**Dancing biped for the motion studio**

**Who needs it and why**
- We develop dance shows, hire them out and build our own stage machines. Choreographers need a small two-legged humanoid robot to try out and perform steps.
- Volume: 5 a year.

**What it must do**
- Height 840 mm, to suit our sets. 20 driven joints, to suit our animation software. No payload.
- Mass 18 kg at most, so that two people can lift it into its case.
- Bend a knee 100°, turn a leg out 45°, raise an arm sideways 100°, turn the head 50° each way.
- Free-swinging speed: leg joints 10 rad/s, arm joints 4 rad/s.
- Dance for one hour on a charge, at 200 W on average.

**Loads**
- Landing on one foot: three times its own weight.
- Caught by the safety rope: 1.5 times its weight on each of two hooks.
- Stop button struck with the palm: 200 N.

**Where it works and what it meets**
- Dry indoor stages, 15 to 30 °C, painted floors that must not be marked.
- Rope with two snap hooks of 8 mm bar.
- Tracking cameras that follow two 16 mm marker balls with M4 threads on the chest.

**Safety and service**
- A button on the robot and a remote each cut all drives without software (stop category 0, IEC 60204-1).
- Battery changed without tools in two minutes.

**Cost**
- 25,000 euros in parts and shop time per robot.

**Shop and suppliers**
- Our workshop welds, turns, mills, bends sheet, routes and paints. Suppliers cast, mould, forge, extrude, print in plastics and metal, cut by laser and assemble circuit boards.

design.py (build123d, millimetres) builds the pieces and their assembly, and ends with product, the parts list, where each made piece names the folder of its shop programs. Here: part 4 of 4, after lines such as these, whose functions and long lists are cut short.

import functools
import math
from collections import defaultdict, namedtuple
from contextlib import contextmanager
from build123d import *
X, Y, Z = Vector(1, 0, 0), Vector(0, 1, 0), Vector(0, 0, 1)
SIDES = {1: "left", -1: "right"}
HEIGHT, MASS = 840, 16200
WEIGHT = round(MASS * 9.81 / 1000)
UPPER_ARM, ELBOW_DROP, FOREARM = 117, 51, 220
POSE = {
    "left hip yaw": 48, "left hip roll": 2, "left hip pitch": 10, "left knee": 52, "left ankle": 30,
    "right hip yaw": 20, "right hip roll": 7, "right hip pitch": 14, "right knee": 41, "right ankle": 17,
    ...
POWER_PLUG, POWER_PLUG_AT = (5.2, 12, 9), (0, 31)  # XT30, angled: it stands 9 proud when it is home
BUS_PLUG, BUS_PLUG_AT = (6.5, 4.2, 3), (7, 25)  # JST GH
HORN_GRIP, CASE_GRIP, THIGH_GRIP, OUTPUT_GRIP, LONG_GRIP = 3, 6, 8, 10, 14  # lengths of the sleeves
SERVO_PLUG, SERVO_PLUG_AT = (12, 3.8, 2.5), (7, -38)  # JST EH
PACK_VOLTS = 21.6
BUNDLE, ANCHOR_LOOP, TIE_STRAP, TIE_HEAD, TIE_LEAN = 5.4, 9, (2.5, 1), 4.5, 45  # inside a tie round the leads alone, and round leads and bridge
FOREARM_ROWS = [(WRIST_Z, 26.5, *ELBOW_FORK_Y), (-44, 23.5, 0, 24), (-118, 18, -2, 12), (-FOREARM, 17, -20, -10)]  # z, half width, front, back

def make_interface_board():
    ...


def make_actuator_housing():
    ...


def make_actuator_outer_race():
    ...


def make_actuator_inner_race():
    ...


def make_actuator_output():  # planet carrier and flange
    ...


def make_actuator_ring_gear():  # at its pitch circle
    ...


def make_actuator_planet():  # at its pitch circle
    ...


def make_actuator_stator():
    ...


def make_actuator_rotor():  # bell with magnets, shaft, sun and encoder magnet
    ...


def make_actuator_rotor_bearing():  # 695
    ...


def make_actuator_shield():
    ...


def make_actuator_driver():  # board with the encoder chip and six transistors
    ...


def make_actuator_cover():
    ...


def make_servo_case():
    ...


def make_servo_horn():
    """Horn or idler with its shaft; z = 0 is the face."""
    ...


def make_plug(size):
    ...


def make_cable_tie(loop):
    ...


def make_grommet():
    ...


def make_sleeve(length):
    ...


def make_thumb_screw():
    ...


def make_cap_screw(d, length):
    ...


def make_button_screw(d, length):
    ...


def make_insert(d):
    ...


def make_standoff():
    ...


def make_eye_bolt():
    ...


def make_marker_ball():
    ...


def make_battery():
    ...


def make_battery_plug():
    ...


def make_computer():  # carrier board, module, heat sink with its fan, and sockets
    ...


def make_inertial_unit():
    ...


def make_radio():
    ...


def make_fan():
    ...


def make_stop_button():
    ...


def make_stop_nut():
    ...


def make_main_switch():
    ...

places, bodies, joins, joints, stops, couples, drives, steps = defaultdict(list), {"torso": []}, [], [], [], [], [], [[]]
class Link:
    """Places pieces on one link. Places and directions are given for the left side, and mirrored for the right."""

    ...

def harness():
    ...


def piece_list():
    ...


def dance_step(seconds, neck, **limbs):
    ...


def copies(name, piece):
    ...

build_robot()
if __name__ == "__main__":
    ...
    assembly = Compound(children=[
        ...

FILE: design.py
        *copies("Interface board", make_interface_board()),  # Interface board
        *copies("Actuator housing", make_actuator_housing()),  # Actuator housing
        *copies("Actuator cover", make_actuator_cover()),  # Actuator cover
        *copies("Actuator output", make_actuator_output()),  # Actuator output
        *copies("Actuator outer race", make_actuator_outer_race()),  # Actuator outer race
        *copies("Actuator inner race", make_actuator_inner_race()),  # Actuator inner race
        *copies("Actuator ring gear", make_actuator_ring_gear()),  # Actuator ring gear
        *copies("Actuator planet", make_actuator_planet()),  # Actuator planet
        *copies("Actuator stator", make_actuator_stator()),  # Actuator stator
        *copies("Actuator rotor", make_actuator_rotor()),  # Actuator rotor
        *copies("Actuator rotor bearing", make_actuator_rotor_bearing()),  # Actuator rotor bearing
        *copies("Actuator shield", make_actuator_shield()),  # Actuator shield
        *copies("Actuator driver", make_actuator_driver()),  # Actuator driver
        *copies("Servo case", make_servo_case()),  # Servo case
        *copies("Servo horn", make_servo_horn()),  # Servo horn
        *copies("Servo idler", make_servo_horn()),  # Servo idler
        *copies("Power plug", make_plug(POWER_PLUG)),  # Power plug
        *copies("Battery plug", make_battery_plug()),  # Battery plug
        *copies("Bus plug", make_plug(BUS_PLUG)),  # Bus plug
        *copies("Servo plug", make_plug(SERVO_PLUG)),  # Servo plug
        *copies("Cable tie", make_cable_tie(BUNDLE)),  # Cable tie
        *copies("Anchor tie", make_cable_tie(ANCHOR_LOOP)),  # Anchor tie
        *copies("Grommet", make_grommet()),  # Grommet
        *copies("Battery", make_battery()),  # Battery
        *copies("Computer", make_computer()),  # Computer
        *copies("Inertial unit", make_inertial_unit()),  # Inertial unit
        *copies("Radio", make_radio()),  # Radio
        *copies("Fan", make_fan()),  # Fan
        *copies("Stop button", make_stop_button()),  # Stop button
        *copies("Stop button nut", make_stop_nut()),  # Stop button nut
        *copies("Main switch", make_main_switch()),  # Main switch
        *copies("Eye bolt", make_eye_bolt()),  # Eye bolt
        *copies("Marker ball", make_marker_ball()),  # Marker ball
        *copies("Standoff", make_standoff()),  # Standoff
        *copies("Insert M3", make_insert(3)),  # Insert M3
        *copies("Insert M4", make_insert(4)),  # Insert M4
        *copies("Compression sleeve 3", make_sleeve(HORN_GRIP)),  # Compression sleeve 3
        *copies("Compression sleeve 6", make_sleeve(CASE_GRIP)),  # Compression sleeve 6
        *copies("Compression sleeve 8", make_sleeve(THIGH_GRIP)),  # Compression sleeve 8
        *copies("Compression sleeve 10", make_sleeve(OUTPUT_GRIP)),  # Compression sleeve 10
        *copies("Compression sleeve 14", make_sleeve(LONG_GRIP)),  # Compression sleeve 14
        *copies("Thumb screw M4x16", make_thumb_screw()),  # Thumb screw M4x16
        *copies("Bright screw M3x5", make_button_screw(3, 5)),  # Bright screw M3x5
        *copies("Cap screw M4x20", make_cap_screw(4, 20)),  # Cap screw M4x20
        *copies("Cap screw M4x10", make_cap_screw(4, 10)),  # Cap screw M4x10
        *copies("Button screw M3x8", make_button_screw(3, 8)),  # Button screw M3x8
        *copies("Cap screw M4x12", make_cap_screw(4, 12)),  # Cap screw M4x12
        *copies("Button screw M3x6", make_button_screw(3, 6)),  # Button screw M3x6
        *copies("Cap screw M2.5x6", make_cap_screw(2.5, 6)),  # Cap screw M2.5x6
        *copies("Cap screw M4x16", make_cap_screw(4, 16)),  # Cap screw M4x16
        *copies("Button screw M4x12", make_button_screw(4, 12)),  # Button screw M4x12
        *copies("Button screw M4x14", make_button_screw(4, 14)),  # Button screw M4x14
        *copies("Button screw M3x16", make_button_screw(3, 16)),  # Button screw M3x16
        *copies("Cap screw M2.5x5", make_cap_screw(2.5, 5)),  # Cap screw M2.5x5
        *copies("Button screw M2.5x6", make_button_screw(2.5, 6)),  # Button screw M2.5x6
    ])

    product = {
        "name": "Dancing research biped, 20 axes",
        "yearly": 5,
        "pieces": piece_list(),
        "bodies": bodies,
        # Every screw in metal takes medium threadlocker, which is not listed as a join
        "joins": joins,
        # The ranges are the controller's limits for each joint alone; it also keeps leg from leg, arm from head and, by NECK_ROOM, ARM_ROOM and KNEE_ROOM,
        # head and arms from the lifting eyes, and calf and heel from the hip
        "joints": joints,
        # A leg actuator's encoder repeats every 39.6 degrees of its joint. After each start, with the robot on its rope and its arms out, the legs are
        # therefore homed on these stops at 20 degrees a second with up to 6 N m; the leg's weight takes 3.7 N m at most, and friction 0.5. Both hip rolls
        # go outward first and come back to 10 degrees; then, one leg at a time, ankle up, knee straight, hip pitch back and hip yaw inward.
        # A stall counts as the stop only if the encoder reads within 2 degrees of the value stored for it; else the drives stay in damping
        "stops": stops,
        "couples": couples,
        # A leg actuator sheds about 0.3 W/K in still air. The controller reads each driver's temperature sensor, and ends the dance before a case passes
        # 50 C, where the nylon softens: that allows 7 N m rms for the whole hour, and the rated 11 N m for 10 minutes from cold
        "drives": drives,
        "tools": [{"on": f"Forearm-{n}", "at": Link("forearm", side).point((0, sum(FOREARM_ROWS[-1][2:]) / 2, -FOREARM)), "payload_kg": 0} for n, side in enumerate(SIDES, 1)],
        "balances": True,  # it stands in this step while its drives hold, needs its controller to dance, and collapses after a stop
        # Pack rail, 21.6 V, 9 A mean, held to 90 A peak by the controller: battery, XT90, two 6 mm2 leads, 40 A main fuse on the power board.
        #   The pack is pulled off its fixed plug and out through the hatch by its strap, and charged outside the robot.
        # Motor rail, 21.6 V: from the pack rail through two transistor banks in series, with a soft start. Each bank's gates are driven from the 12 V rail
        #   through its own contact of the stop button and its own run relay of the radio, so the button, the remote stop, a lost radio link or the main switch cuts all twenty
        #   drives without any program. A self-holding relay for each bank keeps them off until start is pressed on the remote. No drive has a brake.
        #   Each leg actuator has its own 15 A fuse, AWG 16 pair and XT30, and holds its own driver and encoder. It gives 34 N m up to 7 rad/s and none
        #   at its top speed, so it takes about 20 A at most, for the moment of a push-off.
        #   Arms and neck, 25 A fuse and XT60: on the interface board each servo (2.4 A stalled) has its own resettable 2.6 A fuse, AWG 22 pair and
        #   3 A contacts. Each servo holds its own driver and encoder.
        # 12 V rail, 2 A: converter behind the main switch alone; computer with its blower 1.35 A, fan 0.1 A, interface board 0.1 A, radio and relays 0.1 A.
        # 5 V 0.5 A and 3.3 V on the interface board: inertial unit, controller and seven RS-485 drivers. Only the bus leads run from unit to unit: in each
        #   leg one to hip yaw, hip roll and ankle and one to hip pitch and knee, one along each arm, one up the neck. USB joins the board to the computer.
        # The radio has a supply pair and a four-core lead from its relays.
        "cables": harness(),
        # The harness is plugged in before the ankle guards and the shells go on; the order shows only its plugs and ties
        "order": steps[0],
        "show": [
            dance_step(1.2, (35, 5), left_leg=(28, 20, 50, 95, 5), left_arm=(15, 88, 70, 35), right_arm=(25, 72, 80, 85)),
            dance_step(1.1, (0, -15), left_leg=(8, 6, 24, 48, 24), right_leg=(8, 6, 24, 48, 24), left_arm=(125, 35, 0, 20), right_arm=(125, 35, 0, 20)),
            dance_step(1.2, (-40, 5), right_leg=(30, 20, 55, 100, -15), left_arm=(25, 72, 80, 85), right_arm=(15, 88, 70, 35)),
            dance_step(1.1, (0, 18), right_leg=(-5, 6, 24, 48, 24), left_arm=(-35, 25, -30, 30), right_arm=(40, 55, -45, 105)),
            {"move": {joint: 0 for joint in POSE}, "seconds": 1.4},
        ],
        "spec": {"grams": MASS, "volts": PACK_VOLTS, "watts": 200, "run_hours": 1, "loads": [
            {"on": "Left foot-1", "newtons": 3 * WEIGHT, "way": Z},  # landing on one foot
            *[{"on": f"Eye bolt-{n}", "newtons": 1.5 * WEIGHT, "way": Z} for n in (1, 2)],  # caught by the safety rope
            {"on": "Stop button-1", "newtons": 200, "way": Link("torso").way(-Y)},  # struck with the palm
            *[{"joint": drive["joint"], "newton_metres": drive["peak"]} for drive in drives if not drive["joint"].startswith("right")],
        ]},
    }
